**Crop-spraying drone: product brief**

**Who it is for**
- Spraying contractors and farm-machinery dealers, for fields that are too wet, steep or small for a tractor.
- They fly many short trips a day and repair in the field.
- We plan 1,000 drones a year.

**The product**
- A battery-powered multirotor drone that carries a tank and sprays from above the crop.

**Targets**
- Payload: 40 kg of liquid.
- One charge gives 6 minutes in the air, starting with a full tank and spraying it out within that time.
- Supply: 51.8 V nominal, to suit the customers' chargers. Loaded hover draws 16 kW at most.
- Take-off mass: 100 kg at most.
- Swept size in flight: 3 m at most in any direction.
- Packed for the road: 1.5 × 1.2 m of floor and 0.9 m high, folded by one person with hand tools.
- Everything but the landing gear clears 150 mm stubble.
- If one rotor drive fails, the drone still lands under control.
- It survives a landing with a full tank and 1 m/s of sideways drift.

**Field use**
- Pack and liquid are changed between flights without tools.
- The tank is drained without tools when the chemical changes.
- A rotor drive can be replaced in the field with hand tools.

**Environment**
- Spray mist, fertiliser, dust, rain and hosing down.
- Air from 0 to 40 °C.

**Must fit**
- Spray tips to ISO 8169, with a 15 mm flange.

## Design

**What the brief asks in newtons**

I estimate 44 kg with the pack and an empty tank, so 84 kg at take-off. Drives are sized at 88 kg, in case the estimate runs over.
- Hover: 88 × 9.81 / 4 = 216 N at each of four lift points, at 3,230 rpm.
- Full thrust at 4,500 rpm: 216 × (4,500/3,230)² = 419 N a point. I load the structure with 500 N.
- Landing with drift: about 320 N sideways at one foot, an estimate.

**Decisions**

1. **Eight rotors in four coaxial pairs.**
   - Eight 900 mm rotors in a flat ring sweep at least 900 / sin 22.5° + 900 = 3,250 mm, over the limit.
   - A flat four falls when one drive stops.
   - A flat six fits, but stays level only by nearly idling the rotor opposite the failed one. Four rotors then run near their limit, and there are two more arms to fold.
   - Pairs sweep 2,700 mm over the diagonal, and a failed rotor leaves its partner on the same arm. The lower rotor pays by working in the upper one's wash.

2. **Pods on a rectangle, 1,456 mm across by 1,058 mm along.** Neighbouring discs clear each other by 158 mm. The arms leave the body at 33°, which leaves its middle to the battery.

3. **Direct drive.** Eight gearboxes would add wear and oil changes, so each rotor has an outrunner of its own.

   | For one rotor | Needed | Available |
   |---|---|---|
   | Torque, hover at 88 kg | 5.6 N m, and 5.5 once 1.5 litres are sprayed | 5.5 rated |
   | Torque, 4,500 rpm | 10.8 N m | 12 peak |
   | Motor current, hover / peak | 64 / 140 A | controller 120 / 150 A |
   | Bearing thrust | 210 N | a 6903 takes about 600 N axially, a quarter of its static rating |

   The spindle stands still and the bell turns round it. Three pins on the stator plug into the controller as the motor is lowered, so once the hub is off, four screws free a motor.

4. **Spray through the lower motors.** A boom would have to pass the lower rotors and fold too. Instead, liquid runs through the fixed spindle's 9 mm bore to a nozzle under each lower hub. Four tips at 1.8 l/min give 7.2 l/min, and 40 litres last 5.6 minutes. Two pumps of 5 l/min feed them.

5. **Arms that fold round the body.** A lever clamp is quicker, but gives the joint little preload. I hide the hinge under a union nut with an M60 × 1.5 thread.
   - At 135 N m it pulls with an estimated 12.2 to 17.6 kN. The pads start 22 mm above and below the axis, so they stay shut to 268 to 387 N m.
   - Full thrust asks 419 × 0.573 = 240 N m, or about 210 once the arm's own weight is taken off. The 500 N case asks about 260, which the lower 268 passes by only 3 %. That is too little between estimates, so the pull has to be measured, and the torque raised if it falls short. At 100 N m the lower pull would be 9 kN, which holds only 198.
   - At 17.6 kN the nut's thinnest wall, 620 mm² beside the thread, sees 28 MPa. Its conical seat spreads it with 17.6 / 2π = 2.8 kN, at most 133 MPa if the 21 mm² round the seat bear that alone. A spanner hole sees 157 MPa. The nut's 6061-T6 yields at about 240.
   - The hook spanner in the box has a torque handle set to 135 N m. Molybdenum grease comes with it, on silicone oil, since mineral oil would swell the EPDM boot beside the thread. Thread and seat are greased afresh at each unfolding.
   - A spring catch lets the nut back off by a fifth of a turn at most. Those 0.3 mm keep the nut on but lose the preload, so the joint's test has to show that the greased nut stays tight under vibration.
   - All four arms wrap the same way round, so none meets its neighbour's pod.

6. **A 50 × 46 mm carbon tube.** At 500 N it sees 500 × 547 / 3,480 = 79 MPa at most, reckoned at its inner end. A bonded aluminium stub lets the pod clamp onto metal.

7. **Two plates, 64 mm apart inside.** Dowels carry each arm's moment as shear: 500 × 633 / 67 = 4.7 kN a plate. Two 6 mm dowels take it. Past their chamfers they bear on 2.4 mm of the 3 mm aluminium, at 164 MPa against a yield of about 240. I-section braces hand the legs' moments to both plates.

8. **A tank in two lobes, hung between the legs.** Inside the body it would compete with the battery and make cleaning hard. Under the body it hangs from two rods. The saddle between its lobes shelters the pumps, and each lobe drains into its own sump.

9. **Blades of glass-filled nylon, hinged at the hub.** They swing back along the arm for folding. Roots 15 mm thick would sink if moulded in one shot, so each blade is moulded round a core of the same nylon.

10. **Cooling by the rotors.** Spokes in each bell draw air through the pod's slots and over the finned core. A phenolic shim keeps most of the motor's heat out of the core. I estimate that a controller's own 50 W warm its core by 38 K.

**Making it, at 1,000 a year**
- *Body and pod shells, roof panel, lenses, tank caps, leg sockets, tees, blades:* injection moulding, with drafted walls. Shells are 2.5 mm thick.
- *Tank:* rotational moulding, 3 mm wall. Mouths are cut afterwards and necks spin-welded on.
- *Pod cores, motor bases, bells, hubs:* die-cast A380. Seats or holes are machined where fits matter.
- *Plates, tray, pump deck, motor covers:* laser-cut aluminium, bent where needed.
- *Arm roots, lock sleeves, spars, braces:* sawn from extrusions, then machined.
- *Knuckles, spindles, nozzle parts:* turned.
- *Boots, seals, foot sleeves:* pressed EPDM.

**Bought**
- Carbon tubes, stators and magnet rings, controllers, bearings.
- The 30 Ah pack, its blind-mate socket, 500 A fuse and contactor.
- Pumps, flow meters, valves, strainer, weld-on necks.
- Flight controller, satellite receivers, radars, camera.

**Cables and hoses**
- Each arm carries four 6 mm power wires, two throttle leads, a lamp lead and an 8 mm hose. They are coiled in the tube for slack and run in a braided sleeve at the fold.
- Every controller has its own throttle lead, so a failed plug stops one rotor.
- A stop button on the tail opens the contactor.

**Assembly**
1. Screw spars, tray, arm roots, braces and leg sockets to the bottom plate.
2. Add distribution boards, splitters, camera and radar, then the top plate with its electrics.
3. Pin the knuckles, bond tubes and stubs, and screw the lock sleeves home.
4. Clamp the pod cores on, then fit shells, motors, hubs, blades and nozzles.
5. Fit belly and canopy.
6. Hang the tank with its pump deck and clamp in the legs.
7. Drop in the battery and press on the roof panel.

**Service**
- Four screws take off a hub with its blades, and four more the motor. On a lower rotor the nozzle is unscrewed first, and the hose pulled off last.
- The pump deck comes out after four screws, with its hoses and plugs undone.

**Check against the brief**
- *40 kg of liquid:* met; the tank holds 43 litres.
- *6 minutes while spraying:* to be tested. Mean power is about two thirds of 16 kW, so 6 minutes take 1.1 of the pack's 1.55 kWh. Hovering with the tank kept full, the pack is flat after 5.8 minutes.
- *Tank sprayed out in that time:* 5.6 minutes at 3 bar; pressure at the tips to be tested.
- *51.8 V:* met; the pack has 14 cells of 3.7 V in series.
- *16 kW:* to be tested. Shaft power at 84 kg is 14.1 kW, which leaves 12 % for losses.
- *100 kg at take-off:* met on the estimate, 84 kg.
- *3 m swept:* met, 2.70 m.
- *Packed size:* met, about 1.33 × 1.01 m and 0.82 m high, standing askew to the body. Nothing latches a folded arm, so the arms are strapped for the road.
- *Folding by one person:* to be tested. It takes a hook spanner and nine turns an arm, tightened to 135 N m at the end.
- *150 mm stubble:* met; the drain cocks hang 175 mm up.
- *One drive lost:* to be tested. With a full tank and even shares the partner would have to give 206 N of its 210, which leaves almost no control margin. So the flight controller eases this arm and the one diagonally opposite to 157 N each, what even shares ask at half a tank, and has the other two lift 255 N each of their 419. The opposite arm then lifts only with the rotor that turns against the partner, so that their torques of 10.8 × 157/210 = 8.1 N m cancel, and the heading should hold. That is more than the rated torque, so the drone must land at once.
- *Drifting landing:* missed. I estimate that a leg bears 350 N against 320. Nine per cent between two estimates is too little under a full tank. It has to be worked out how the two legs of a skid share the push, since its feet stand out beyond them, and whether tube, socket or tee gives way first. That piece then has to be made stronger, at some cost in mass.
- *Pack, refill and drains without tools:* met by latches, a screw cap and quarter-turn cocks.
- *Drive replaced in the field:* met for a motor, with hand tools. A new controller means taking off both motors and opening the pod, which is to be tested in the field.
- *Weather and chemicals:* to be tested.
- *40 °C:* to be tested; the controllers' own heat takes the cores to about 78 °C, and the motors add some.
- *0 °C:* not shown. A cold lithium pack gives less current and charge, so its maker has to state how warm it must be at take-off.
- *ISO 8169 tips:* met; the cap's recess is 16.5 mm wide for the 15 mm flange.

**Weak spots, both open**
- The pack is built to this bay and is no catalogue item. Eight motors at their peak ask 960 A, more than most such packs give. This one is specified for 35 C, or 1,050 A, which a maker has yet to confirm.
- If grease fails and friction in the lock sleeve passes about 0.19, the pads can open at full thrust. A dry thread can pass even that, so the joint has to be tested with one. Thread and seat also need a bonded dry-film lubricant as a reserve, which isn't in the model yet.

The model that follows still has the weaker legs. They hold up its release, and so do the tests of the shifted lift and of the lock joint, greased and dry, since each of the three could wreck a drone.

design.py (build123d, millimetres) builds the pieces and their assembly, and ends with product, the parts list, where each made piece names the folder of its shop programs. Its other words: bodies: what moves as one, the first standing still; joins: how the copies of a body hold; joints: a tree, each at 0 in the pose drawn; stops: copies that meet at the end of a range; cables: drawn only; order: each copy with the way it comes from, and how far; show: about six seconds of the product at work; carries: the load of its use; yearly: how many are made in a year; spec: the ratings, loads, sizes and flows of such a product; drives: what moves each axis; tools: tool points with their payload; balances: it walks, flies, swims or balances. Part 1 of 5:

FILE: design.py
"""Coaxial eight-rotor spraying drone with a 40 litre tank. The filler end, -y, is the front."""
import math
from functools import cache

from build123d import *


LOW = (Align.CENTER, Align.CENTER, Align.MIN)
HIGH = (Align.CENTER, Align.CENTER, Align.MAX)
CLEAR = {3: 3.4, 4: 4.5, 5: 5.5, 6: 6.6}  # ISO 273 clearance holes
PITCH = {3: 0.5, 4: 0.7, 5: 0.8, 6: 1.0}
WALL = 2.5  # moulded shells
COVE, WELL_COVE, BOSS_COVE = WALL / 2, 1, 0.8  # their inside corners: between walls, round a screw well, and at a boss or under a screw's head

# ---------------------------------------------------------------- layout
POD_X, POD_Y, ARM_Z = 728, 529, 674  # rotor axes, and the height of the arms
ARM_ANGLE = 33  # off the x axis
ARM_REACH = 595  # from the port in the body to the rotor axis
CORNERS = [(1, -1), (1, 1), (-1, 1), (-1, -1)]  # front right, rear right, rear left, front left
ROTOR_ANGLES = [43, 168, 139, 136, 48, 16, 114, 4]

# ---------------------------------------------------------------- arm and fold; along the arm from its port
TUBE_D, TUBE_BORE, TUBE_START, TUBE_END = 50, 46, 48, -72  # the end is measured from the rotor axis
ROOT_START, ROOT_SHOULDER, ROOT_W, ROOT_H, ROOT_FLANGE, ROOT_BARREL = -62, -14, 72, 64, 11, 61
ROOT_SCREWS = [(x, y) for x in (-54, -22) for y in (-29, 29)]
ROOT_DOWELS, DOWEL_D, DOWEL_L = [(-38, -29), (-38, 29)], 6, 12  # they carry the arm's moment into the plates as shear
DOWEL_GRIP = 0.02  # the holes that hold a dowel or pin are reamed so much under its size
ROOT_BORE, ROOT_BORE_END, PILOT_D = 50, 0.5, 25  # root and spigot are bored out, and close in at 45 degrees on a drilled pilot
WAY_D, WAY_Y = 29, -5  # the cable way lies off centre, and leaves the hinge its metal
BOOT_SEAT, BOOT_SEAT_END, BOOT_END = 60, -8, 0.5
LOCK_D, LOCK_PITCH, LOCK_END, LOCK_RELIEF = BOOT_SEAT, 1.5, 7, 3  # M60 x 1.5 on the root
HEAD_END, COLLAR_D = 37.5, 52  # the knuckle's head ends in a 45 degree seat for the sleeve
# The hinge lies under the sleeve. Alone it bears a folded arm's 27 N m with 51 MPa in the tongue, and a lean of 200 N on the pod with 265 MPa
FOLD_X, FOLD_Y, FOLD_D, FOLD_PIN, FOLD_PIN_L = 22, 16, 57.6, 8, 35
TONGUE, FORK_GAP, LUG_R, LUG_BACK, LUG_ROUND = 20, 20.2, 8, 8, 6
FORK_FLOOR = FOLD_X + FOLD_Y - FOLD_D / 2  # stops the fold at 90 degrees
FLAT_X, FLAT_R = 16, 3  # the flats that the pin ends in
POCKET_X, POCKET_Y, POCKET_R = 33.6, 6.8, 3  # room for the fork in the knuckle
BUTT_Y, BUTT_Z, BUTT_RELIEF = -7, 22, 0.5  # the knuckle butts on two pads, above and below, where the preload has the most lever
SPIGOT_D, SPIGOT_END, SPIGOT_BORE, SPIGOT_BORE_END = 45.8, 120, 40, 66.5
PIN_D, PIN_L, PIN_HOLE = 4, 8, 4.1  # clocks the pod
SLEEVE_D, SLEEVE_START, SLEEVE_STEP, SLEEVE_TAIL, SLEEVE_END = 67, -6, 41, 58, 58
FLUTES, FLUTE_D, FLUTE_DEPTH = 8, 20, 1
SLEEVE_PLAY, SLEEVE_TRAVEL, LOCK_ALLOWANCE = 0.3, 45, 0.2  # its bores and its thread leave room for the hard anodising
DRAG_X, DRAG_W, DRAG_GROOVE = 43.6, 3.4, 48  # O-ring 47.5 x 2.5 on the knuckle, squeezed by 14 per cent: it keeps spray off the seat and the open sleeve from rattling
CATCH_X, CATCH_D, CATCH_L, CATCH_PIN, CATCH_PROUD, CATCH_TRAVEL = 60.8, 8, 12, 5, 3.5, 2.8  # springs out behind the sleeve once that is home; its body also clocks the tube
CATCH_HOLE = CATCH_D + 0.1
SEAL_L, SEAL_D = 12, ROOT_BORE + 3  # grips the harness where it enters the root
ARM_WAYS, SIGNAL_WAYS, LAMP_AT_FOLD, HOSE_WAY = [(-5.5, -7), (1.5, -9), (7.5, -4.5), (8, 3)], [(-2, 10), (3, 9.5)], (0.5, 0.5), (-8, 3)  # power wires, leads and hose in the cable way: across, up
POWER_D, SIGNAL_D, LAMP_LEAD_D, HOSE_D, BRAID_D = 6, 3, 4, 8, 27
SPANNER_X, SPANNER_D = 31, 6  # holes through the wall, for a hook spanner: 116 MPa at 100 N m
PORT_W, PORT_H, PORT_R = 74, 78, 14
BEZEL_W, BEZEL_PROUD, BEZEL_LEAN, BEZEL_EDGE = 4, 2, 3.2, 1  # the raised rim round each port

# ---------------------------------------------------------------- pod; z from the arm's axis, the same up and down
POD_R, POD_TOP_R, POD_H, POD_EDGE, POD_MOUTH = 70, 65, 47.5, 4.5, 94
NECK_R, NECK_END, NECK_SCREW_X = 28, -147, -130
GUSSET = {"upper": (-116, 38), "lower": (-86, 47)}  # where it leaves the neck, and how high it meets the barrel
BULGE_X, BULGE_W, BULGE_H = 80, 72, {"upper": 25, "lower": 31}
LENS_W, LENS_H, LENS_Z, LENS_RIBS, LENS_POST, LENS_POST_Y = 52, 25, 3.5, 5, 9.5, 19
LENS_PLAY = (0.75, 0.1)  # beside the lens, at the seam and at its corners; the glue fills it
LAMP_W, LAMP_H = 46, 22
CORE_R, CORE_H, CORE_WALL, CORE_FLOOR, CORE_PILOT = 50, 37, 3, 4, 24.4
STUB_START, STUB_COLLAR, STUB_END, STUB_D, STUB_BORE, STUB_PIN_X = -140, 2, -47, 46, 36, -65  # bonded into the tube; the core clamps its outer end
CLAMP_START, CLAMP_WALL, CLAMP_GAP, CLAMP_R, CLAMP_ANGLE, CLAMP_H = -69.5, 4.5, 0.8, 60, 151, 13  # the clamp screws draw the halves onto the stub
POST_R, POST_ANGLES, LUG_ANGLE, LUG_H = 56, (72, 180, 288), 40, 10
CORE_DOWEL_D, CORE_DOWEL_L = 7, 5  # at the far side two hollow dowels line the halves up and keep their gap
# A baffle under each bell shuts the short way to its fan: seven eighths of the draught go in at the slots, through the core's fins and out at the shell's mouth.
# A core half sheds about 1.3 W/K, so its controller's 50 W of a loaded hover warm it by 38 K
BAFFLE_R, BAFFLE_T, BAFFLE_TOP = 51, 2, 49.3
GATE_PAD_R, GATE_PAD_ANGLE, GATE_PAD_D = 50, 185, 3.5  # takes the gate's scar, between two of the stator's coils and inside the magnets
INLETS, INLET_R, INLET_W, INLET_ARC = 10, 57.75, 5.5, 22.5  # the shell's screws stand between the slots
FIN_R, FIN_T, FIN_H, FIN_ANGLES = 60.5, 1.6, 44.5, (28, 51, 60, *range(83, 140, 8))
CROWN_R, CROWN_END, CROWN_ANGLES = 40, 46.5, (9, 19, 36, 44, 72, *range(147, 172, 8))  # the fins run in over the core's top, with short ones between them
LAMP_VENTS, NECK_VENTS = (73, 6, 10, 4, 12.5), (-75.5, 13, 4, 5, 6.5)  # vents and drains in the lower shell: x, length, width, count, pitch
# As a motor is lowered on its pod, three pins on its stator pass the core and plug into the controller
PHASE_R, PHASE_ANGLES, PHASE_PIN, PHASE_SLEEVE, PHASE_HOLE, PHASE_DEPTH = 41, (86, 100, 114), 5, 6.4, 7.4, 10
KEY_W, KEY_H = 4, 3  # a notch in the motor's base clocks the stator
ESC_D, ESC_Z, ESC_H, ESC_BORE, PAD_D, PAD_T, PAD_HOLE = 90, 17, 15, 28, 75, 1.25, 11  # the pad is squeezed by a fifth
ESC_FLANGE, ESC_BOSS = 2, 10  # four bosses of the core stop the controller on the pad, and take the motor's screws from outside

# ---------------------------------------------------------------- motor, hub and blade
SHIM_D, SHIM_BORE, SHIM_T = 64, 40, 1.5  # keeps the motor's heat out of the core
FOOT_PCD, FOOT_Z, BASE_PILOT, BASE_BOTTOM, BASE_FLOOR = 52, CORE_H + SHIM_T, 24, 29, 42.5
BASE_DRAIN_D, BASE_DRAIN_Z, BASE_DRAIN_ANGLES = 5, 45.2, (30, 150, 270)  # an upper motor's base is a cup, and drains under its bearings
STATOR_D, STATOR_BORE, STATOR_Z, STATOR_H, SLOTS = 100, 70, 52, 16, 36
RING_D, RING_BORE, MAGNET_T, POLES, RING_Z, RING_H = 111, 106.4, 2.5, 42, 50, 20
STATOR_SEAT, RING_SEAT = STATOR_BORE - 0.04, RING_D + 0.06  # both are bonded
SPINDLE_D, SPINDLE_BORE, SPINDLE_FLANGE, SPINDLE_START, SPINDLE_END = 17, 9, 22, 26, 77
PORT_THREAD, PORT_PITCH, PORT_DEPTH = 10, 1, 14  # M10 x 1 for the hose fitting
MOUNT_THREAD, MOUNT_PITCH, MOUNT_ENDS, MOUNT_PILOT = 12, 1, (71, 61), 12.1  # M12 x 1 for the nozzle stem, behind a plain pilot that takes the bending
GLAND_Z, GLAND_D, GLAND_W = 55, 6.6, 2.1  # O-ring 6.5 x 1.5, squeezed by a fifth in the spindle's bore, keeps the thread dry
BEARING_D, BEARING_SEAT, BEARING_W, BEARING_Z = 30, 29.98, 7, (48, 67)  # 6903, in an N7 bore
CLIP_Z, CLIP_GROOVE = BEARING_Z[1] + BEARING_W, 16.2  # DIN 471 for a 17 shaft
BELL_D, BELL_BOTTOM, BELL_RIM, BELL_TOP, SPOKES = 118, 50, 74, 79, 8
BELL_BEVEL = [(57, BELL_TOP), (BELL_D / 2, BELL_RIM - 2)]  # the rim and the spokes' ends draw in to the cover
BELL_SLEEVE, BELL_SLEEVE_END, BELL_LIP, BELL_DISC = 38, 46.8, 27, 42.6  # the motor screws pass outside the disc, between the spokes
COVER_D, COVER_T = 2 * BELL_BEVEL[0][0], 1.5
HUB_Z, HUB_T, HUB_L, HUB_W, HUB_POST, HUB_BORE, HUB_PILOT, HUB_RECESS = BELL_TOP + COVER_T, 4.5, 96, 32, 22, 16, 29.94, 26
HUB_SCREWS, KEY_NOTCH = [(x, y) for x in (-13.5, 13.5) for y in (-17, 17)], 6  # their heads stop the blades at 90 degrees
HUB_FOOT = CLIP_Z + 0.2  # the hub seats on the cover, and its pilot ends short of the bearing
PIVOT_X, PIVOT_BOSS, HUB_PLATE_T = 32, 12, 6
BUSH_D, BUSH_L, FRICTION_GAP, WASHER_T = 10, 18, 2, 0.5  # the pivot bolt clamps the bush solid; an O-ring 10 x 2.5, squeezed by a fifth, gives the blade its friction
ROOT_T = BUSH_L - FRICTION_GAP - 2 * WASHER_T
HUB_PLATE_Z = HUB_Z + HUB_T + BUSH_L
BLADE_Z = HUB_PLATE_Z - WASHER_T - ROOT_T / 2
BLADE_ROOT_R, BLADE_DRAFT, WASHER_D, WASHER_BORE = 15, 1, 28, 10.3
# The sections are 11 to 12 per cent thick, with their mass at 38 per cent of the chord, so that flutter sets in only beyond 6,000 rpm
# Nylon wants a deep neck, which grows out of the root without a step: 23 MPa under 5.2 kN of pull and the lift at full speed
BLADE = [  # from the pivot: station, leading edge, chord, thickness, pitch angle, height of the edges, share of the swell under the chord, rise
    (18, BLADE_ROOT_R, 2 * BLADE_ROOT_R, ROOT_T, 0, ROOT_T, 0.5, 0), (24, 14, 28.5, 11.8, 2, 10.4, 0.5, 0), (31, 13.8, 29.5, 10, 7, 7, 0.5, 0.2), (40, 15, 37.5, 9, 14, 4, 0.45, 0.6),
    (55, 19, 52, 8.5, 19, 1.8, 0.4, 1), (75, 24, 66, 8.5, 23, 1, 0.35, 1.4), (100, 27, 72, 8.5, 23, 0.8, 0.3, 2), (135, 27, 71, 8, 20, 0.8, 0.3, 2.8),
    (180, 25, 65, 7.2, 17, 0.8, 0.3, 3.8), (230, 22, 57, 6.2, 14, 0.8, 0.3, 5), (280, 19, 48, 5.2, 12, 0.8, 0.3, 6), (325, 16, 40, 4.3, 11, 0.8, 0.3, 7),
    (362, 13, 32, 3.4, 10, 0.8, 0.3, 8), (390, 9, 24, 2.6, 9, 0.8, 0.3, 9), (408, 4, 16, 2, 8, 0.8, 0.3, 9.6), (418, -1, 8, 1.5, 8, 0.8, 0.3, 10)]
# So deep a section would sink in one shot: the blade is moulded round a core of the same nylon, and fuses with it
BLADE_SKIN, EYE_D, PIP_D, PIP_ROWS = 2.5, 16, 3, (6, 8, 10)  # the eye and three pips hold the core in the middle of the mould
CORE_SECTIONS = [(25, 4.8, 4.8), (23.5, 4.6, 4.2), (24.5, 4.5, 3.4), (29, 4.5, 2), (33, 4.5, 1.2), (38, 4.4, 1), (41, 4.4, 1), (38, 4, 1), (31, 3.2, 0.9), (24, 2.4, 0.8), (17, 1.6, 0.8)]  # chord, thickness, edges
BLADE_CORE = [(x, lead - BLADE_SKIN, *section[:2], pitch, section[2], belly, rise + 0.6 * (0.5 - belly) * (thick - edge)) for (x, lead, _, thick, pitch, edge, belly, rise), section in zip(BLADE, CORE_SECTIONS)]

# ---------------------------------------------------------------- nozzle; z runs down from the arm's axis
STEM_STEPS = [(14, SPINDLE_END), (32, 110.5), (23, 128), (16, 139)]  # shank, the collar's two steps and neck: diameter, and where it starts
STEM_START, STEM_THROAT, STEM_THROAT_END = 52.5, 4, 96
STEM_FLATS, STEM_FLATS_Z, STEM_FLATS_L, STEM_FLATS_R = 14, 145, 6, 2  # a spanner holds the stem here while the cap is undone
STEM_END, STEM_THREAD, STEM_PITCH, STEM_BORE, VALVE_D, VALVE_L = 163, 18, 1.5, 5, 10, 20  # M18 x 1.5, the usual thread of a nozzle body
KNOB_D, KNOB_TIP_D, KNOB_START, KNOB_END = 41, 33, 151, 177
TIP_FLANGE_D, TIP_FLANGE, TIP_D = 15, 4, 12  # takes any spray tip to ISO 8169
KNOB_RIM, KNOB_EDGE, KNOB_MOUTH = 5, 3, 20
TIP_GAP, TIP_GASKET = 1.2, 1.5

# ---------------------------------------------------------------- landing gear
SKID_X, SKID_Z, SKID_L, LEG_Y, LEG_D, LEG_BORE, SPLAY = 332, 23, 780, 138, 30, 26, 16.7
LEG_START, SOCKET_MOUTH, SOCKET_DEPTH = 15.5, 543, 60  # along the leg, from the skid's axis
TEE_D, TEE_L, TEE_H = 38, 66, 65
TEE_COVE, TEE_LUG_COVE = 2, 0.8  # in the crotch, and round the lug, where the nut leaves no more room
TEE_SCREW_X, TEE_SCREW_Z, TEE_LUG_D, TEE_LUG_W, TEE_SLIT, TEE_SLIT_Z = -21.5, 45, 10, 13, 1.5, 28  # pinch lug on the inner side
FOOT_D, FOOT_L, PLUG_D, PLUG_L = 46, 200, 37, 22
SOCKET_D, SOCKET_GAP, SOCKET_T, EAR_T = 38, 6, 4.2, 4
SOCKET_BORE, SOCKET_SLIT = LEG_D + 0.05, 1.6  # slit between the ears, so that the hanger bolt pinches the leg
SOCKET_XS, SOCKET_SCREW_Y, WASHER_H = (120, 162), 26, 1
SOCKET_SCREWS = [(x, s * LEG_Y + y) for s in (-1, 1) for x in SOCKET_XS for y in (-SOCKET_SCREW_Y, SOCKET_SCREW_Y)]  # right side
FLANGE_X, FLANGE_L, FLANGE_W, FLANGE_FOOT, RIM_T, RIM_H = -8, 66, 69, 72, 2.4, 15  # the socket's flange is a tray: its rim and a rib stiffen it round each screw
RIB_T, RIB_Y, RIB_FOOT, RIB_ROOT = 3.4, 18.8, 66, 26
# Each socket is screwed through the bottom plate into a brace, whose web hands the leg's moment to both plates as shear
BRACE_X, BRACE_L, BRACE_WEB, BRACE_FOOT, BRACE_FOOT_T, BRACE_HEAD, BRACE_HEAD_T, BRACE_SCREW_Y = sum(SOCKET_XS) / 2, 56, 3, 63, (6, 9.5), 25, 6, 7.5
BRACE_WAY, BRACE_WAY_Z = 22, 35  # passes the arm's hose and throttle leads
COMPASS_Z, COMPASS_L, COMPASS_WAY, COMPASS_WAY_Y = 130, 40, 10, 9  # the compass lies low in the front right leg, far from the mains; its lead comes up through socket, plate and brace
HANGER_X, HANGER_Z, HANGER_D, HANGER_END = 138, 568, 12, 7
FLATS_T, FLATS_X, FLATS_R = 5, HANGER_X - 9, 5  # the rod's flat ends lie between the ears and leave them room to close

# ---------------------------------------------------------------- tank
TANK_WALL, SPINE_W, SPINE_L, SPINE_TOP, SPINE_PAD, SPINE_PAD_W, SADDLE_Z = 3, 110, 360, 588, 8, 62, 360
SPINE_END_R, SPINE_STEP_R = 30, 10  # the spine's round ends spread the hanging load into the lobes' roofs
FILLER_TOP, FILLER_TILT, FILLER_D, FILLER_MOUTH, FILLER_CAP_D, FILLER_CAP_H = (0, -272, 543), 25, 110, 92, 118, 24
CAP_T, GASKET_T, CAP_RIBS = 3, 2, 16
FILLER_BOSS, BOSS_EDGE = 124, 6  # its flat, 112 across, takes the whole foot of the neck
FILLER_SEAT, FILLER_LIP, SUMP_BOSS, NECK_WALL, NECK_PLAY = -25, -11, 106, 5, 0.4  # the threaded necks are spin-welded on, each centred by a spigot in its mouth
GASKET_D, GASKET_BORE, GASKET_SHEET = FILLER_D - 3, FILLER_D - 2 * NECK_WALL - 2, 2.5  # sticks in the cap, behind its thread, and is squeezed by a fifth
SUMP_Y, SUMP_D, SUMP_END, SUMP_SHOULDER, SUMP_MOUTH, SUMP_CAP_D, SUMP_CAP_Z, SUMP_CAP_H = 131, 88, 202, 218.4, 72, 96, 187, 29
DRAIN_Z, DRAIN_D, DRAIN_BORE, VENT_D = 9, 10, 7, 3
COCK_Y, COCK_Z, COCK_D, COCK_L = 104, -4, 16, 16  # the sleeve on each drain's end opens it with a quarter turn
CAP_PITCH, FILLER_RELIEF, SUMP_RELIEF = 3, (9, 13), (11, 15)
SUMP_SEAT, SUMP_SEAT_Z, SUMP_GROOVE, SUMP_GROOVE_Z, SUMP_GROOVE_W = 89, 21.5, 84.2, 25, 4  # O-ring 84 x 3 in the neck, squeezed by a fifth in the cap's plain mouth
# Both outlets sit in the roof of the saddle, where drill and spin welder come straight from below. From each a dip hose runs down into one sump
OUTLET_X, OUTLET_Y, OUTLET_D, OUTLET_FLANGE, OUTLET_THREAD, DIP_D, DIP_TOP = 88, 14, 18, 25, 16, 12, 412
VALVE_BODY, VALVE_H, VALVE_PLUG, VALVE_REACH, HANDLE_L = 22, 30, 16, 16, 21  # a valve under each outlet shuts the tank off from the strainer
PICKUP_D, PICKUP_FOOT, PICKUP_TOP = 36, 5, 56  # over the sump cap's underside
SENSOR_SEAT, SENSOR_TILT, SENSOR_BOSS, SENSOR_D, SENSOR_L = (0, -49, 252), 45, 40, 20, 16  # in the front lobe's inner wall, out of the flow; its axis passes under the rear lobe
CROSSING_Y, CROSSING_D = -18, 14  # a tunnel takes the right-hand hose through the spine

# ---------------------------------------------------------------- pump deck, outside the body, between the tank's lobes
BOSS_H, PUMP_DECK_T, PUMP_DECK_W, PUMP_DECK_ENDS = 11, 3, 56, (-210, 58)
PUMP_DECK_Z = SADDLE_Z - BOSS_H - PUMP_DECK_T  # its underside
PUMP_DECK_SCREWS = [(x, y) for x in (-80, 8) for y in (-14, 14)]
PUMP_XS, PUMP_W, PUMP_L, PUMP_SCREWS = (-45, -115), 50, 116, [(x, y) for x in (-18, 18) for y in (-16, 16)]
INLET_DROP, METER_DROP, ELBOW_OUT, METER_OUT, FITTING_REACH, FITTING_THREAD = 16, 41, 9, 11, 22, 14
STRAINER_X, STRAINER_D, STRAINER_FOOT, STRAINER_SCREWS, STRAINER_INLET = 36, 40, 250, [(0, -12), (0, 12)], 26
RADAR_X, RADAR_SCREWS = -190, (-20, 20)

# ---------------------------------------------------------------- centre frame
PLATE_T = 3
DECK_Z, ROOF_Z = ARM_Z - ROOT_H / 2, ARM_Z + ROOT_H / 2  # the inner faces of the two plates
FLOOR_Z, TOP_Z = DECK_Z - PLATE_T, ROOF_Z + PLATE_T  # their outer faces
BAY_W, BAY_L = 142, 242
SPAR_L, SPAR_W, SPAR_WEB, SPAR_FLANGE, SPAR_HOLES, SPAR_HOLE_X = 130, 16, 3, 6, (-50, 50), 9.5
GUIDE_T, GUIDE_PLAY = 4, 0.2  # slide pads on the spars hold the pack between them
TRAY_T, TRAY_W, TRAY_L, TRAY_Z, TRAY_FLANGE = 2, 144, 170, 600, 94
CUSHION_T, CUSHION_Y, BATTERY_Z = 3, 75, TRAY_Z + 2  # foam, squeezed by a third, takes up the tray's tolerance and keeps the pack against its latches
BATTERY_W, BATTERY_L, BATTERY_TOP, SOCKET_Y, SOCKET_TOP, SOCKET_W = 140, 240, 795, 138, 729, 88
BATTERY_EDGE = 6  # the pack's top is chamfered to clear the roof panel
LATCH_Y, LATCH_W, LATCH_T, LATCH_ROOT, LATCH_BARB, LATCH_TRAVEL, GRIP_DEPTH = 90, 22, 5, 10, 3, 9, 32  # each of four barbs reaches 2 under the top plate
SPARS = [(*(round(v * (size / 2 + GUIDE_T + GUIDE_PLAY), 1) for v in out), angle) for out, size, angle in (((1, 0), BATTERY_W, 0), ((0, 1), BATTERY_L, 90), ((-1, 0), BATTERY_W, 180), ((0, -1), BATTERY_L, 270))]
BOARD_W, BOARD_L, BOARD_T, BOARD_Y, BOARD_CORNER, BOARD_HOLE, STANDOFF_H = 124, 90, 2.6, 190, 3, 3.2, 9
BOARD_HOLES = [(x, y) for x in (-20, 20) for y in (-39, 39)]
PLUGS_AT = [(s * 49, y) for s in (1, -1) for y in (-30, -2)]  # motor plugs on a board
PLUG_PITCH, PLUG_HOLE, PLUG_BODY, PLUG_OFFSET = 13, 5, (46, 26, 14), 15
TERMINAL_AT, TERMINAL_HOLE = [(46, 32), (-46, 32)], 8.4  # plus and minus
SPLITTER_X, RISER_X = 149, 183
SPLITTER_SCREWS = [(SPLITTER_X + x, 0) for x in (-9, 9)]
CORD_GRIP_X, CORD_GRIP_DROP, CORD_GRIP_SCREWS = -149, 11, (-19, 19)  # clamp for the leads of the pump deck, under the bottom plate
PUMP_LEAD_D, PUMP_LEAD_Y, SENSOR_LEAD_Y = 5, 8, 2
FUSE_AT, CONTACTOR_AT, SHUNT_AT, BUS_X, BUS_Z = (22, 196), (30, 268), (-30, 250), 100, TOP_Z + 10
CONTROLLER_Y, MODULE_X, MODULE_Y, ANTENNA_Y, WAY_X = -169, 138, -40, 45, 104
SERVICE_AT, FEED_WAY = (56, 196), (90, 192)  # the second power module, and the window for its lead
CAMERA_AT, CAMERA_TILT, CAMERA_HOLE_Y, BRACKET_Y = (-62, -301), 35, -316, -310  # the camera looks ahead of the tank
BELLY_SCREWS = [(x, y) for x in (-92, 92) for y in (-232, 232)]

# ---------------------------------------------------------------- body shells
BELLY_Z, NOSE_STEP, NOSE_STEP_X = 592, 11, (73, 88)
WELL_D, DRAINS = 11, [(sx * 144, sy * 70) for sx, sy in CORNERS]
LIP_H, LIP_T, LIP_PLAY = 2.5, 1.15, 0.15  # the canopy laps over the belly
STOP_Y, STOP_Z, STOP_LEAN, STOP_D = 343, 730, 1 / 8, 22  # on the flat of the tail
TOWERS = [(s * x, y, z) for x, y, z in ((65, -340, 686), (112, -275, 697), (124, 272, 705)) for s in (1, -1)]  # canopy screws
WELL_TOPS = [*TOWERS, *((x, y, FLOOR_Z) for x, y in BELLY_SCREWS)]
SLOT_W, SLOT_X = 24, 168
HATCH = [(62, -281), (80, -190), (84, -60), (84, 184)]  # half of the roof panel's outline
HATCH_FLOOR = [(-215, 734), (-95, 780)]  # the ledge that it lies on: two levels and a ramp
HATCH_PROUD, HATCH_GAP, HATCH_DRAFT = 1.5, 0.3, 0.6
RAMP_R, SKIRT_EDGE = 20, 0.6  # the roof panel's foot is chamfered to clear the coves of the ledge
NOTCH_D, NOTCH_LEAN = 20, 4  # the roof panel is lifted here
PEGS = [(s * x, y, z) for x, y, z in ((35, -245, HATCH_FLOOR[0][1]), (50, 168, HATCH_FLOOR[1][1])) for s in (1, -1)]
PEG_D, PEG_FOOT, GROMMET_HOLE, OPENING_W, OPENING_L, OPENING_Y = 7, 2, 11, 150, 282, 13
COAMING_H, COAMING_T, GUTTER_DRAIN = 10, 2.6, (0, -274)  # what gets under the roof panel runs round the opening, down the ramp and out through a hose


def polar(radius, angle):
    return radius * math.cos(math.radians(angle)), radius * math.sin(math.radians(angle))


def slope(height, angle):
    return height * math.tan(math.radians(angle))


def both_sides(half):
    """An outline from its right half."""
    return [*half, *((-x, y) for x, y in reversed(half))]


def turned(profile, axis=Axis.Z):
    """A body of revolution from (radius, place along the axis) corners."""
    points = [(r, 0, z) if axis == Axis.Z else (z, r, 0) for r, z in profile]
    return Solid.revolve(Face(Wire.make_polygon(points)), 360, axis)


def pin(x, y, z, d, height, draft=1.0):
    """A drafted boss or core, d across at z and wider at z + height, which may lie below."""
    return Solid.make_cone(d / 2, d / 2 + slope(abs(height), draft), abs(height), Plane((x, y, z), z_dir=(0, 0, height)))


def rod(start, way, d, length):
    return Solid.make_cylinder(d / 2, length, Plane(start, z_dir=way))


# ---------------------------------------------------------------- places
def heading(sx, sy):
    return math.degrees(math.atan2(sy * slope(1, ARM_ANGLE), sx))


PODS = [Pos(sx * POD_X, sy * POD_Y, ARM_Z) * Rot(0, 0, heading(sx, sy)) for sx, sy in CORNERS]
PORTS = [pod * Pos(-ARM_REACH, 0, 0) for pod in PODS]  # every arm has its fold pin on its left, so that all four wrap anticlockwise round the body
MOTORS = [pod * Rot(flip, 0, 0) for pod in PODS for flip in (0, 180)]
NOZZLES = MOTORS[1::2]
HUBS = [Pos(PODS[k // 2].position) * Rot(0, 0, angle) * Rot(180 * (k % 2), 0, 0) for k, angle in enumerate(ROTOR_ANGLES)]
SENSES = [1 if (k // 2 + k) % 2 == 0 else -1 for k in range(8)]  # 1: anticlockwise from above
PIVOTS = [hub * Rot(0, 0, a) * Pos(PIVOT_X, 0, 0) for hub in HUBS for a in (0, 180)]
BLADES = [pivot * Pos(0, 0, BLADE_Z) * Rot(180 * (k // 2 % 2), 0, 0) for k, pivot in enumerate(PIVOTS)]
LENS = Location(Plane((BULGE_X - WALL - 0.3, 0, LENS_Z), x_dir=(0, 1, 0), z_dir=(1, 0, 0)))
SIDES = [Rot(0, 0, 0), Rot(0, 0, 180)]  # right and left; rear and front
LEG = Pos(SKID_X, 0, SKID_Z) * Rot(0, -SPLAY, 0)
LEGS = [side * Pos(0, y, 0) * LEG for side in SIDES for y in (-LEG_Y, LEG_Y)]
SOCKET = Pos(0, 0, SOCKET_MOUTH)
IN_SOCKET = (LEG * SOCKET).inverse()  # from the product's frame into a leg socket's
SKID_ENDS = [Pos(x, s * SKID_L / 2, SKID_Z) * Rot(-90 * s, 0, 0) for x in (SKID_X, -SKID_X) for s in (-1, 1)]
FILLER = Pos(FILLER_TOP) * Rot(FILLER_TILT, 0, 0)
SUMPS = [side * Pos(0, SUMP_Y, SUMP_CAP_Z) for side in SIDES]
OUTLETS = [Pos(OUTLET_X, s * OUTLET_Y, SADDLE_Z) for s in (1, -1)]  # z points into the tank
SENSOR_PORT = Pos(SENSOR_SEAT) * Rot(SENSOR_TILT, 0, 0)
VALVES = [outlet * Pos(0, 0, -BOSS_H) for outlet in OUTLETS]
PUMP_PLACES = [Pos(x, 0, PUMP_DECK_Z) * side for x, side in zip(PUMP_XS, SIDES)]
PUMP_ELBOWS, METERS = ([Location(Plane((x, s * hand * PUMP_W / 2, PUMP_DECK_Z - drop), x_dir=(hand, 0, 0), z_dir=(0, s * hand, 0))) for x, s in zip(PUMP_XS, (1, -1))]
                       for hand, drop in ((1, INLET_DROP), (-1, METER_DROP)))
STOP = Pos(0, STOP_Y, STOP_Z) * Rot(math.degrees(math.atan(STOP_LEAN)) - 90, 0, 0)
BOARDS = [side * Pos(0, BOARD_Y, DECK_Z + STANDOFF_H) for side in SIDES]
BRACES = [side * Pos(BRACE_X, y, DECK_Z) for side in SIDES for y in (-LEG_Y, LEG_Y)]
SPAR_PLACES = [Pos(x, y, ARM_Z) * Rot(0, 0, angle) for x, y, angle in SPARS]
DOWN = Rot(180, 0, 0)


def spot(place, *point):
    """A point of a placed piece, in the product's frame."""
    return tuple(round(v, 3) for v in (place * Pos(*point)).position)


def way(place, *direction):
    return tuple(round(a - b, 5) for a, b in zip((place * Pos(*direction)).position, place.position))


FOOT_HOLES = [polar(FOOT_PCD / 2, a) for a in range(45, 360, 90)]
PHASES = [polar(PHASE_R, a) for a in PHASE_ANGLES]
ROOT_HOLES, DOWEL_HOLES = ([spot(port, x, y, 0)[:2] for port in PORTS for x, y in points] for points in (ROOT_SCREWS, ROOT_DOWELS))
SPAR_SCREWS = [spot(place, SPAR_HOLE_X, y, 0)[:2] for place in SPAR_PLACES for y in SPAR_HOLES]
SOCKET_HOLES = [spot(side, x, y, 0)[:2] for side in SIDES for x, y in SOCKET_SCREWS]
BRACE_SCREWS, FOOT_SCREWS = ([(x - BRACE_X, s * y) for x in SOCKET_XS for s in (-1, 1)] for y in (BRACE_SCREW_Y, SOCKET_SCREW_Y))
BRACE_HOLES = [spot(brace, x, y, 0)[:2] for brace in BRACES for x, y in BRACE_SCREWS]
COMPASS_HOLE = spot(BRACES[0], 0, COMPASS_WAY_Y, 0)[:2]
STANDOFFS = [spot(board, x, y, 0)[:2] for board in BOARDS for x, y in BOARD_HOLES]
PUMP_HOLES = [*(spot(pump, x, y, 0)[:2] for pump in PUMP_PLACES for x, y in PUMP_SCREWS), *((STRAINER_X + x, y) for x, y in STRAINER_SCREWS)]
RADAR_HOLES = [(RADAR_X, y) for y in RADAR_SCREWS]
SPLITTER_HOLES = [spot(side, x, y, 0)[:2] for side in SIDES for x, y in SPLITTER_SCREWS]
CORD_GRIP_HOLES = [(CORD_GRIP_X, y) for y in CORD_GRIP_SCREWS]
SOCKET_FEET = [(-24, 7), (24, 7)]
POWER_HOLES = [*((x, SOCKET_Y + y) for x, y in SOCKET_FEET), *((x, y + d) for x, y in (FUSE_AT, CONTACTOR_AT, SHUNT_AT) for d in (-16, 16))]
CAMERA_HOLES = [(CAMERA_AT[0] + d, CAMERA_AT[1]) for d in (-6.5, 6.5)]
BRACKET_HOLES = [(-20, BRACKET_Y), (20, BRACKET_Y)]


# ---------------------------------------------------------------- sculpted skins
# Cages: one row a station from nose to tail, its points from the centre line round the right side.
SEAM = ARM_Z
CANOPY_CAGE = [  # crown, roof crease, spine edge, spine foot, deck crease, deck edge, seam
    [(0, -366, 688), (15, -366, 688), (26, -366, 688), (34, -366, 688), (40, -366, 688), (45, -366, 688), (47, -367, SEAM)],
    [(0, -363, 698), (36, -362, 698), (60, -358, 698), (75, -354, 698), (82, -353, 697), (87, -355, 694), (89, -357, SEAM)],
    [(0, -290, 744), (50, -288, 742), (72, -292, 737), (88, -297, 724), (104, -298, 716), (122, -297, 708), (125, -298, SEAM)],
    [(0, -215, 778), (55, -215, 775), (80, -217, 763), (98, -215, 745), (140, -206, 735), (164, -223, 721), (166, -227, SEAM)],
    [(0, -180, 790), (57, -180, 787), (85, -182, 772), (102, -186, 752), (158, -192, 737), (199, -245, 725), (201, -249, SEAM)],
    [(0, -125, 803), (60, -125, 799), (89, -125, 782), (107, -125, 761), (176, -135, 746), (253, -162, 725), (257, -161, SEAM)],
    [(0, -55, 812), (62, -55, 808), (93, -55, 790), (111, -55, 768), (160, -70, 755), (196, -108, 705), (200, -112, SEAM)],
    [(0, 90, 813), (64, 90, 809), (93, 90, 790), (111, 90, 768), (160, 90, 755), (196, 108, 705), (200, 112, SEAM)],
    [(0, 160, 812), (66, 160, 808), (93, 160, 790), (111, 160, 767), (172, 150, 748), (253, 162, 725), (257, 161, SEAM)],
    [(0, 215, 811), (68, 215, 807), (93, 215, 790), (111, 200, 765), (158, 192, 741), (199, 245, 725), (201, 249, SEAM)],
    [(0, 250, 810), (70, 250, 806), (93, 250, 790), (110, 240, 762), (140, 206, 738), (164, 223, 721), (166, 227, SEAM)],
    [(0, 328, 808), (72, 326, 805), (89, 327, 790), (98, 332, 760), (103, 336, 735), (107, 339, 715), (111, 343, SEAM)],
    [(0, 336, 786), (40, 336, 786), (50, 338, 770), (55, 340, 754), (58, 342, 738), (60, 345, 714), (62, 350, SEAM)]]
BELLY_CAGE = [  # keel, floor edge, bilge, chine; the seam is the canopy's
    [(0, -366, 650), (26, -366, 650), (38, -366, 650), (46, -366, 650)],
    [(0, -365, 638), (42, -364, 638), (72, -358, 638), (87, -355, 641)],
    [(0, -330, 606), (52, -328, 606), (96, -312, 610), (123, -297, 635)],
    [(0, -222, 592), (90, -222, 593), (144, -220, 602), (165, -224, 630)],
    [(0, -185, 592), (120, -185, 592), (170, -207, 602), (199, -246, 624)],
    [(0, -135, 592), (150, -135, 592), (208, -140, 604), (254, -162, 624)],
    [(0, -90, 592), (155, -90, 592), (184, -100, 604), (198, -110, 650)],
    [(0, 90, 592), (155, 90, 592), (184, 100, 604), (198, 110, 650)],
    [(0, 135, 592), (150, 135, 592), (208, 140, 604), (254, 162, 624)],
    [(0, 185, 592), (120, 185, 592), (170, 207, 602), (199, 246, 624)],
    [(0, 226, 592), (90, 226, 593), (144, 220, 602), (165, 224, 630)],
    [(0, 343, 616), (55, 342, 616), (90, 337, 620), (109, 341, 638)],
    [(0, 349, 646), (30, 349, 646), (48, 349, 646), (60, 349, 646)]]
BODY_BLEND = (0.3, 0.2, 0.45, 0.2, 0.11, 0.11, 0.2, 0.2, 0.11, 0.11, 0.2, 0.14, 0.3)  # share of each step that a station's blend takes
CANOPY_BLEND = (0.6, 0.16, 0.22, 0.22, 0.35, (0.45, 0.11), 0.08, 0.2)
BELLY_BLEND = (0.3, 0.4, 0.3, (0.3, 0.1), 0.08, 0.2)
TANK_LOBE = [  # top edge, shoulder, waist, chine, bottom edge, bottom centre; the rear lobe mirrors it
    [(100, -264, 476), (166, -264, 476), (204, -273, 368), (198, -276, 332), (160, -278, 308), (0, -278, 308)],
    [(100, -185, 546), (163, -190, 494), (208, -195, 366), (202, -195, 322), (148, -200, 240), (0, -205, 226)],
    [(106, -110, 555), (163, -112, 498), (208, -114, 366), (202, -114, 322), (144, -95, 240), (0, -68, 226)],
    [(100, -50, 555), (138, -62, 505), (172, -64, 410), (170, -62, 376), (130, -52, SADDLE_Z), (0, -42, SADDLE_Z)]]
TANK_ALONG, TANK_ACROSS = (0.24, 0.3, 0.22, 0.2), ((0.15, 0.4), 0.25, 0.2, 0.4, 0.22, 0.4)


def blended(points, shares, closed):
    """A polyline with each corner eased: its control points, and which of them make each straight or blend."""
    net, spans, last = [], [], len(points) - 1
    for k, (p, share) in enumerate(zip(points, shares)):
        if net:
            spans.append((len(net) - 1, len(net)))
        if closed or 0 < k < last:
            spans.append((len(net), len(net) + 1, len(net) + 2))
            before, after = share if isinstance(share, tuple) else (share, share)
            net += [p + (points[k - 1] - p) * before, p, p + (points[(k + 1) % len(points)] - p) * after]
        else:
            net.append(p)
    return net, spans + [(len(net) - 1, 0)] * closed

def skin(cage, across, along, wall=0.0):
    """A smooth solid over a cage, mirrored about x = 0 and shut by two flat ends; with wall, the room inside."""
    mirrored = [k for k in reversed(range(len(across))) if cage[0][k][0]]
    rings = [[*map(Vector, row), *(Vector(-row[k][0], *row[k][1:]) for k in mirrored)] for row in cage]
    shares = [*across, *(across[k][::-1] if isinstance(across[k], tuple) else across[k] for k in mirrored)]
    ends = [[(p + sum(ring, Vector()) / len(ring)) / 2 for p in ring] for ring in (rings[0], rings[-1])]
    eased = [blended(ring, shares, True) for ring in (ends[0], *rings, ends[1])]
    lines = [blended([ring[j] for ring, _ in eased], (0, *along, 0), False) for j in range(len(eased[0][0]))]
    net = [line for line, _ in lines]
    if wall:
        def inward(j, i):
            p = net[j][i]
            sideways = (net[(j + 1) % len(net)][i] - p, p - net[j - 1][i])
            lengthways = [net[j][k + 1] - net[j][k] for k in (i - 1, i) if 0 <= k < len(net[j]) - 1]
            normals = [a.cross(b).normalized() for a in sideways for b in lengthways]
            mean = sum(normals, Vector()) / len(normals)
            return mean * (wall / mean.dot(mean))
        sense = math.copysign(1, inward(0, 0).Y * wall)
        net = [[p + inward(j, i) * sense for i, p in enumerate(line)] for j, line in enumerate(net)]
    faces = [Face.make_bezier_surface([[net[j][i] for i in strip] for j in span]) for span in eased[0][1] for strip in lines[0][1]]
    faces += [Face(Wire([Edge.make_bezier(*(net[j][i] for j in span)) for span in eased[0][1]])) for i in (0, -1)]
    return Solid(Shell(faces)).fix()


def past_seam(cage, way):
    """Carries each station's side wall on past the seam, so that both shells have one outline there, and shuts it."""
    rows = []
    for k, (row, station) in enumerate(zip(cage, CANOPY_CAGE)):
        edge, seam = Vector(row[-1]), Vector(station[-1])
        past = seam + (seam - edge) * 1.2
        keel = (0, row[0][1], past.Z + 25 * way) if 0 < k < len(cage) - 1 else (0, past.Y, past.Z)
        rows.append([*row, tuple(past), keel])
    return rows


@cache
def canopy_skin(wall=0.0):
    return skin(past_seam([row[:-1] for row in CANOPY_CAGE], -1), CANOPY_BLEND, BODY_BLEND, wall)


@cache
def belly_skin(wall=0.0):
    return skin(past_seam(BELLY_CAGE, 1), BELLY_BLEND, BODY_BLEND, wall)


@cache
def tank_skin(wall=0.0):
    rear = [[(x, -y, z) for x, y, z in row] for row in TANK_LOBE[::-1]]
    return skin(TANK_LOBE + rear, TANK_ACROSS, TANK_ALONG + TANK_ALONG[::-1], wall)


# ---------------------------------------------------------------- body shells
@cache
def below_seam():
    """All that lies under the seam, which steps up across the nose."""
    near, far = NOSE_STEP_X
    with BuildPart() as part:
        with Locations((0, 0, SEAM)):
            Box(700, 900, 200, align=HIGH)
        with BuildSketch(Plane.XZ.offset(335)):
            Polygon((-far, SEAM), (far, SEAM), (near, SEAM + NOSE_STEP), (-near, SEAM + NOSE_STEP), align=None)
        extrude(amount=115)
    return part.part


@cache
def port_window(grow=0.0, start=ROOT_SHOULDER - 1, end=6):
    """The rounded opening round an arm's root, widest at the seam."""
    w, h, lean = PORT_W / 2 + grow, PORT_H / 2 + grow, 1.5
    with BuildPart() as part:
        with BuildSketch(Plane.YZ.offset(start)) as outline:
            Polygon((w, 0), (w - lean, h), (lean - w, h), (-w, 0), (lean - w, -h), (w - lean, -h), align=None)
            fillet([v for v in outline.vertices() if abs(v.Y) > 1], PORT_R + grow)
        extrude(amount=end - start)
    return part.part


def behind_bezel(start):
    """What lies behind the bezel's face, which leans back from the seam both ways, as the shells do."""
    high = PORT_H / 2 + BEZEL_W + 1
    with BuildPart() as part:
        with BuildSketch(Plane.XZ):
            Polygon((start, -high), (BEZEL_PROUD - slope(high, BEZEL_LEAN), -high), (BEZEL_PROUD, 0), (BEZEL_PROUD - slope(high, BEZEL_LEAN), high), (start, high), align=None)
        extrude(amount=PORT_W, both=True)
    return part.part


@cache
def port_bezel():
    with BuildPart() as part:
        add(behind_bezel(-8))
        add(port_window(BEZEL_W), mode=Mode.INTERSECT)
        fillet([edge for edge in part.edges() if edge.bounding_box().min.X > -2 and abs(edge.center().Z) > 1], BEZEL_EDGE)
    return part.part


@cache
def above_ledge(drop=0.0):
    (y0, z0), (y1, z1) = HATCH_FLOOR
    shift = 0.2 * drop  # keeps the ramp's wall even
    with BuildPart() as part:
        with BuildSketch(Plane.YZ) as section:
            Polygon((-400, z0 - drop), (y0 + shift, z0 - drop), (y1 + shift, z1 - drop), (300, z1 - drop), (300, 900), (-400, 900), align=None)
            for y, radius in ((y0, RAMP_R + drop), (y1, RAMP_R - drop)):
                fillet(section.vertices().filter_by_position(Axis.X, y + shift - 0.1, y + shift + 0.1), radius)
        extrude(amount=200, both=True)
    return part.part


@cache
def hatch_prism(grow, draft):
    with BuildPart() as part:
        with BuildSketch(Plane.XY.offset(HATCH_FLOOR[0][1] - 14)) as outline:
            Polygon(*both_sides(HATCH), align=None)
            fillet(outline.vertices(), 14)
            offset(amount=grow)
        extrude(amount=110, taper=draft)
    return part.part


@cache
def recess(depth):
    """The hollow for the roof panel, grown by depth."""
    with BuildPart() as part:
        add(hatch_prism(depth, -HATCH_DRAFT))
        add(above_ledge(depth), mode=Mode.INTERSECT)
        fillet(part.edges(Select.NEW), COVE + depth)
    return part.part


@cache
def canopy_form(depth):
    """The canopy as a solid, so far under its outer face, with the recess for the roof panel."""
    return canopy_skin(depth) - recess(depth)


def opening_prism(grow, draft):
    """The battery's opening, grown by so much at the level of the ledge"""
    under = 25
    grow += slope(under, draft)
    with BuildPart() as part:
        with BuildSketch(Plane.XY.offset(HATCH_FLOOR[1][1] - under)):
            with Locations((0, OPENING_Y)):
                RectangleRounded(OPENING_W + 2 * grow, OPENING_L + 2 * grow, 4 + grow)
        extrude(amount=40, taper=draft)
    return part.part


def canopy_windows():
    return [opening_prism(0, -HATCH_DRAFT), *(rod((x, y, z + 1), (0, 0, -1), GROMMET_HOLE, WALL + 2) for x, y, z in PEGS)]


def port_windows():
    return [port * port_window() for port in PORTS]


def port_bezels():
    return [port * port_bezel() for port in PORTS]


def gutter():
    """The recess, less the coaming that stands round the opening."""
    with BuildPart() as part:
        add(recess(0))
        add(opening_prism(COAMING_T, HATCH_DRAFT) - above_ledge(-COAMING_H), mode=Mode.SUBTRACT)
        fillet(part.edges(Select.NEW), COVE)
    return part.part


def canopy_room():
    bosses = [pin(x, y, z, 8.4, 45, 0.6) - pin(x, y, z, 3.6, 45, -0.55) for x, y, z in TOWERS]
    with BuildPart() as part:
        add(canopy_skin(WALL))
        add(recess(WALL), mode=Mode.SUBTRACT)
        fillet(part.edges(Select.NEW), COVE)
        add([*bosses[2:], pin(*GUTTER_DRAIN, HATCH_FLOOR[0][1] - 14, 8, 13)], mode=Mode.SUBTRACT)
        roots = [edge for edge in part.edges(Select.NEW) if all(math.dist(tuple(edge @ 0)[:2], tower[:2]) > 3 for tower in TOWERS)]
        fillet(roots, BOSS_COVE)
        add(bosses[:2], mode=Mode.SUBTRACT)  # the front pair stands in the crease of the nose
    return part.part


@cache
def lap(depth, height):
    """What lies so far inside the canopy, just over the seam; it stops short of the step across the nose."""
    return canopy_skin(depth) & Solid.make_box(600, 700, height + 1, Plane((-300, -335 + depth * 2, SEAM - 1)))


@cache
def canopy_moulding():
    with BuildPart() as part:
        add(canopy_skin(0) - gutter() + port_bezels() - below_seam())
        add([canopy_room(), *port_windows(), *canopy_windows()], mode=Mode.SUBTRACT)
        add([lap(WALL - LIP_T - LIP_PLAY, LIP_H + LIP_PLAY), pin(*GUTTER_DRAIN, HATCH_FLOOR[0][1] + 1, 4.6, -16, 0.6)], mode=Mode.SUBTRACT)
    return part.part


@cache
def make_canopy():
    with BuildPart() as part:
        add(canopy_moulding())
        add(STOP * rod((0, 0, 1), (0, 0, -1), STOP_D + 0.3, WALL + 2), mode=Mode.SUBTRACT)
    return part.part


def wells(depth):
    """Screw wells that rise from the belly's underside, grown by depth."""
    pins = [pin(x, y, z - WALL + depth, WELL_D - 1 + 2 * depth, BELLY_Z - 5 - z, 0.6) for x, y, z in WELL_TOPS]
    return pins if depth else [well.fillet(BOSS_COVE, well.edges().group_by(Axis.Z)[-1]) for well in pins]


@cache
def belly_form(depth):
    return belly_skin(depth) - wells(depth)


def belly_room():
    with BuildPart() as part:
        add(belly_skin(WALL))
        add(wells(WALL), mode=Mode.SUBTRACT)
        fillet(part.edges(Select.NEW), WELL_COVE)
    return part.part


def well_holes():
    return [rod((x, y, z - 5), (0, 0, 1), CLEAR[4], 6) for x, y, z in WELL_TOPS]


@cache
def make_belly():
    above = Pos(-300, -400, SEAM - 10) * Solid.make_box(600, 800, 150) - below_seam() - wells(WALL - 0.01)
    with BuildPart() as part:
        add(belly_form(0) + port_bezels() - above)
        add(lap(WALL - LIP_T, LIP_H) - wells(0))
        add([belly_room(), *port_windows(), *belly_windows().solids(), *well_holes()], mode=Mode.SUBTRACT)
    return part.part


@cache
def belly_windows():
    slots = hose_slots()
    with BuildPart() as part:
        with BuildSketch(Plane.XY.offset(BELLY_Z - 4)):
            with Locations([(sx * 160, sy * LEG_Y) for sx, sy in CORNERS]):  # leg sockets
                RectangleRounded(82, 45, 14)
            with Locations((CAMERA_AT[0], CAMERA_HOLE_Y)):
                Circle(10)
            with Locations([*DRAINS, GUTTER_DRAIN]):
                Circle(5.5)
        extrude(amount=36)
        add(slots)
    return part.part


def hose_slots():
    """An arch in each side, for the hose from its pump."""
    with BuildSketch(Plane.YZ) as arch:
        Polygon((-SLOT_W / 2 - 1, 585), (SLOT_W / 2 + 1, 585), (SLOT_W / 2 - 1, 646), (1 - SLOT_W / 2, 646), align=None)
        fillet(arch.vertices().group_by(Axis.Y)[-1], 10)
    return [side * Pos(SLOT_X, 0, 0) * Solid.extrude(arch.sketch.face(), (36, 0, 0)) for side in SIDES]


@cache
def roof_room(depth):
    return canopy_skin(depth - HATCH_PROUD) & hatch_prism(-HATCH_GAP - depth, HATCH_DRAFT)


def finger_notch():
    return pin(0, HATCH[-1][1] - 5, HATCH_FLOOR[1][1] + 40, NOTCH_D, -42, NOTCH_LEAN)


@cache
def make_roof_panel():
    pegs = [pin(x, y, z + PEG_FOOT, 8.4, 45, 0.55) - pin(x, y, z + PEG_FOOT, 3.4, 45, -0.55) for x, y, z in PEGS]  # take the ball studs
    with BuildPart() as room:
        add(canopy_skin(WALL - HATCH_PROUD))
        add(hatch_prism(-HATCH_GAP - WALL, HATCH_DRAFT), mode=Mode.INTERSECT)
        fillet(room.edges(Select.NEW), COVE)
        add(pegs, mode=Mode.SUBTRACT)
        fillet(room.edges(Select.NEW), BOSS_COVE)
    with BuildPart() as part:
        add(roof_room(0))
        add(room.part, mode=Mode.SUBTRACT)
        add(above_ledge(), mode=Mode.INTERSECT)
        chamfer(part.edges(Select.NEW), SKIRT_EDGE)
        add(finger_notch(), mode=Mode.SUBTRACT)
    return part.part


@cache
def make_port_boot():
    """A rubber cup that fills the port round the arm's root."""
    with BuildPart() as part:
        add(port_window(-0.2, ROOT_SHOULDER, BOOT_END))
        add(port_window(-3, BOOT_SEAT_END, 2), mode=Mode.SUBTRACT)
        add(rod((ROOT_SHOULDER, 0, 0), (1, 0, 0), 0.95 * BOOT_SEAT, 10), mode=Mode.SUBTRACT)
    return part.part


# ---------------------------------------------------------------- pod shells
@cache
def pod_form(which, depth):
    """One half of the pod's skin, standing on its seam, so far under the outer face."""
    start, rise = GUSSET[which]
    under = -3 if depth else 0
    with BuildPart() as bulge:  # holds the lamp
        with BuildSketch(Plane.XY.offset(under)):
            with Locations((BULGE_X - 25, 0)):
                RectangleRounded(50 - 2 * depth, BULGE_W - 2 * depth, 9 - depth)
        extrude(amount=BULGE_H[which] - depth - under, taper=0.7)
        fillet(bulge.edges().group_by(Axis.Z)[-1], 7 - depth)
    with BuildPart() as neck:
        with BuildSketch(Plane.YZ.offset(start + depth / 2)):
            Circle(NECK_R - 1 - depth)
        with BuildSketch(Plane.YZ.offset(-56 + depth / 2)):
            Ellipse(39 - depth, rise - depth)
        loft()
        add(rod((NECK_END - 2 * depth, 0, 0), (1, 0, 0), 2 * (NECK_R - depth * 1.08), 95))
        split(bisect_by=Plane.XY.offset(under))
    with BuildPart() as part:
        with BuildSketch(Plane.XZ) as section:
            with BuildLine():
                foot, crown = (POD_R - depth, under), (POD_TOP_R - depth, POD_H - depth)
                Polyline(crown, (0, crown[1]), (0, under), foot)
                ThreePointArc(foot, (POD_R - 1.7 - depth, POD_H / 2), crown)
            make_face()
            fillet(section.vertices().group_by(Axis.Y)[-1].sort_by(Axis.X)[-1], POD_EDGE - depth)
        revolve(axis=Axis.Z)
        for limb, blend in ((bulge.part, 6), (neck.part, 8)):
            add(limb)
            fillet([edge for edge in part.edges(Select.NEW) if edge.bounding_box().max.Z > under + 1], blend + depth)
    return part.part


@cache
def lens_window(which):
    """The notch for the lens, from the seam. Its sides lean by 3 degrees and more, and are closest at the lens's corners."""
    high = LENS_H / 2 + (LENS_Z if which == "upper" else -LENS_Z)
    lean = (LENS_PLAY[0] - LENS_PLAY[1]) / (high - 4)
    with BuildPart() as part:
        with BuildSketch(Plane.YZ.offset(BULGE_X - 6)) as outline:
            Polygon(*both_sides([(LENS_W / 2 + LENS_PLAY[0] - lean * z, z) for z in (-1, high)]), align=None)
            fillet(outline.vertices().group_by(Axis.Y)[-1], 4)
        extrude(amount=10)
    return part.part


@cache
def pod_vents():
    """Water drains here, and the bells draw some of their air past the lamp and the clamp."""
    with BuildPart() as part:
        for x, length, width, count, pitch in (LAMP_VENTS, NECK_VENTS):
            with BuildSketch(Plane.XY.offset(18)):
                with Locations((x, 0)), GridLocations(1, pitch, 1, count):
                    RectangleRounded(length + 0.4, width + 0.4, 1.8)
            extrude(amount=28, taper=0.7)
    return part.part.solids()


def pod_shell(which):
    with BuildPart() as part:
        add(pod_form(which, 0))
        add(pod_form(which, WALL), mode=Mode.SUBTRACT)
        add(lens_window(which), mode=Mode.SUBTRACT)
        add([ring(2 * (BAFFLE_R + BAFFLE_T), 2 * BAFFLE_R, POD_H - 1, BAFFLE_TOP), pin(*polar(GATE_PAD_R, GATE_PAD_ANGLE), BAFFLE_TOP, GATE_PAD_D, POD_H - 1 - BAFFLE_TOP, 3)])
        with BuildSketch(Plane.XY.offset(POD_H - WALL - 1)):
            for k in range(INLETS):
                start = (k + 0.5) * 360 / INLETS - INLET_ARC / 2
                SlotArc(Edge.make_circle(INLET_R, start_angle=start, end_angle=start + INLET_ARC), INLET_W)
        extrude(amount=10, mode=Mode.SUBTRACT)
        with Locations((0, 0, POD_H - WALL - 1)):
            Cylinder(POD_MOUTH / 2, 10, align=LOW, mode=Mode.SUBTRACT)
            with Locations([polar(POST_R, a) for a in POST_ANGLES]):
                Cylinder(CLEAR[3] / 2, 10, align=LOW, mode=Mode.SUBTRACT)
        if which == "lower":
            add(pin(NECK_SCREW_X, 0, NECK_R + 0.5, 9, -2, 5))  # seat for the screw through shell and tube into the stub
            add([rod((NECK_SCREW_X, 0, 20), (0, 0, 1), CLEAR[4], 10), *pod_vents()], mode=Mode.SUBTRACT)
    return part.part


@cache
def make_upper_pod_shell():
    return pod_shell("upper")


@cache
def make_lower_pod_shell():
    return pod_shell("lower")


@cache
def make_lens():
    """Ribbed lamp lens; z points out of the pod, from the back of the shell's wall."""
    face, flange = WALL + 0.7, 1.5
    with BuildPart() as part:
        with BuildSketch():
            RectangleRounded(LENS_W, LENS_H, 4)
        extrude(amount=face)
        with BuildSketch():
            RectangleRounded(LENS_W - 4, LENS_H + 4, 3)
        extrude(amount=-flange)
        with BuildSketch(Plane.XY.offset(-flange)):
            RectangleRounded(LENS_W - 7, LENS_H - 4, 3)
        extrude(amount=flange + 1, taper=5, mode=Mode.SUBTRACT)
        with BuildSketch(Plane.YZ):
            with Locations((0, face - 2.2)), GridLocations(4.4, 1, LENS_RIBS, 1):
                Circle(2.9)
            split(bisect_by=Plane.XZ.offset(-face), keep=Keep.BOTTOM)
        extrude(amount=LENS_W / 2 - 3, both=True)
        for x in (-LENS_POST_Y, LENS_POST_Y):  # carry the lamp board
            add(pin(x, 0, -LENS_POST, 4.4, LENS_POST + 1))
            add(pin(x, 0, -LENS_POST, 1.85, LENS_POST, -0.5), mode=Mode.SUBTRACT)
    return part.part


# ---------------------------------------------------------------- tank
def tank_boss(radius, seat, corner, flank):
    """A round boss with a flat seat for a neck."""
    with BuildPart() as part:
        with BuildSketch(Plane.XZ) as section:
            Polygon((0, seat), (radius, seat), *flank, (0, flank[-1][1]), align=None)
            fillet([v for v in section.vertices() if v.X > 1 and abs(v.Y - seat) < 0.01], corner)
        revolve(axis=Axis.Z)
    return part.part
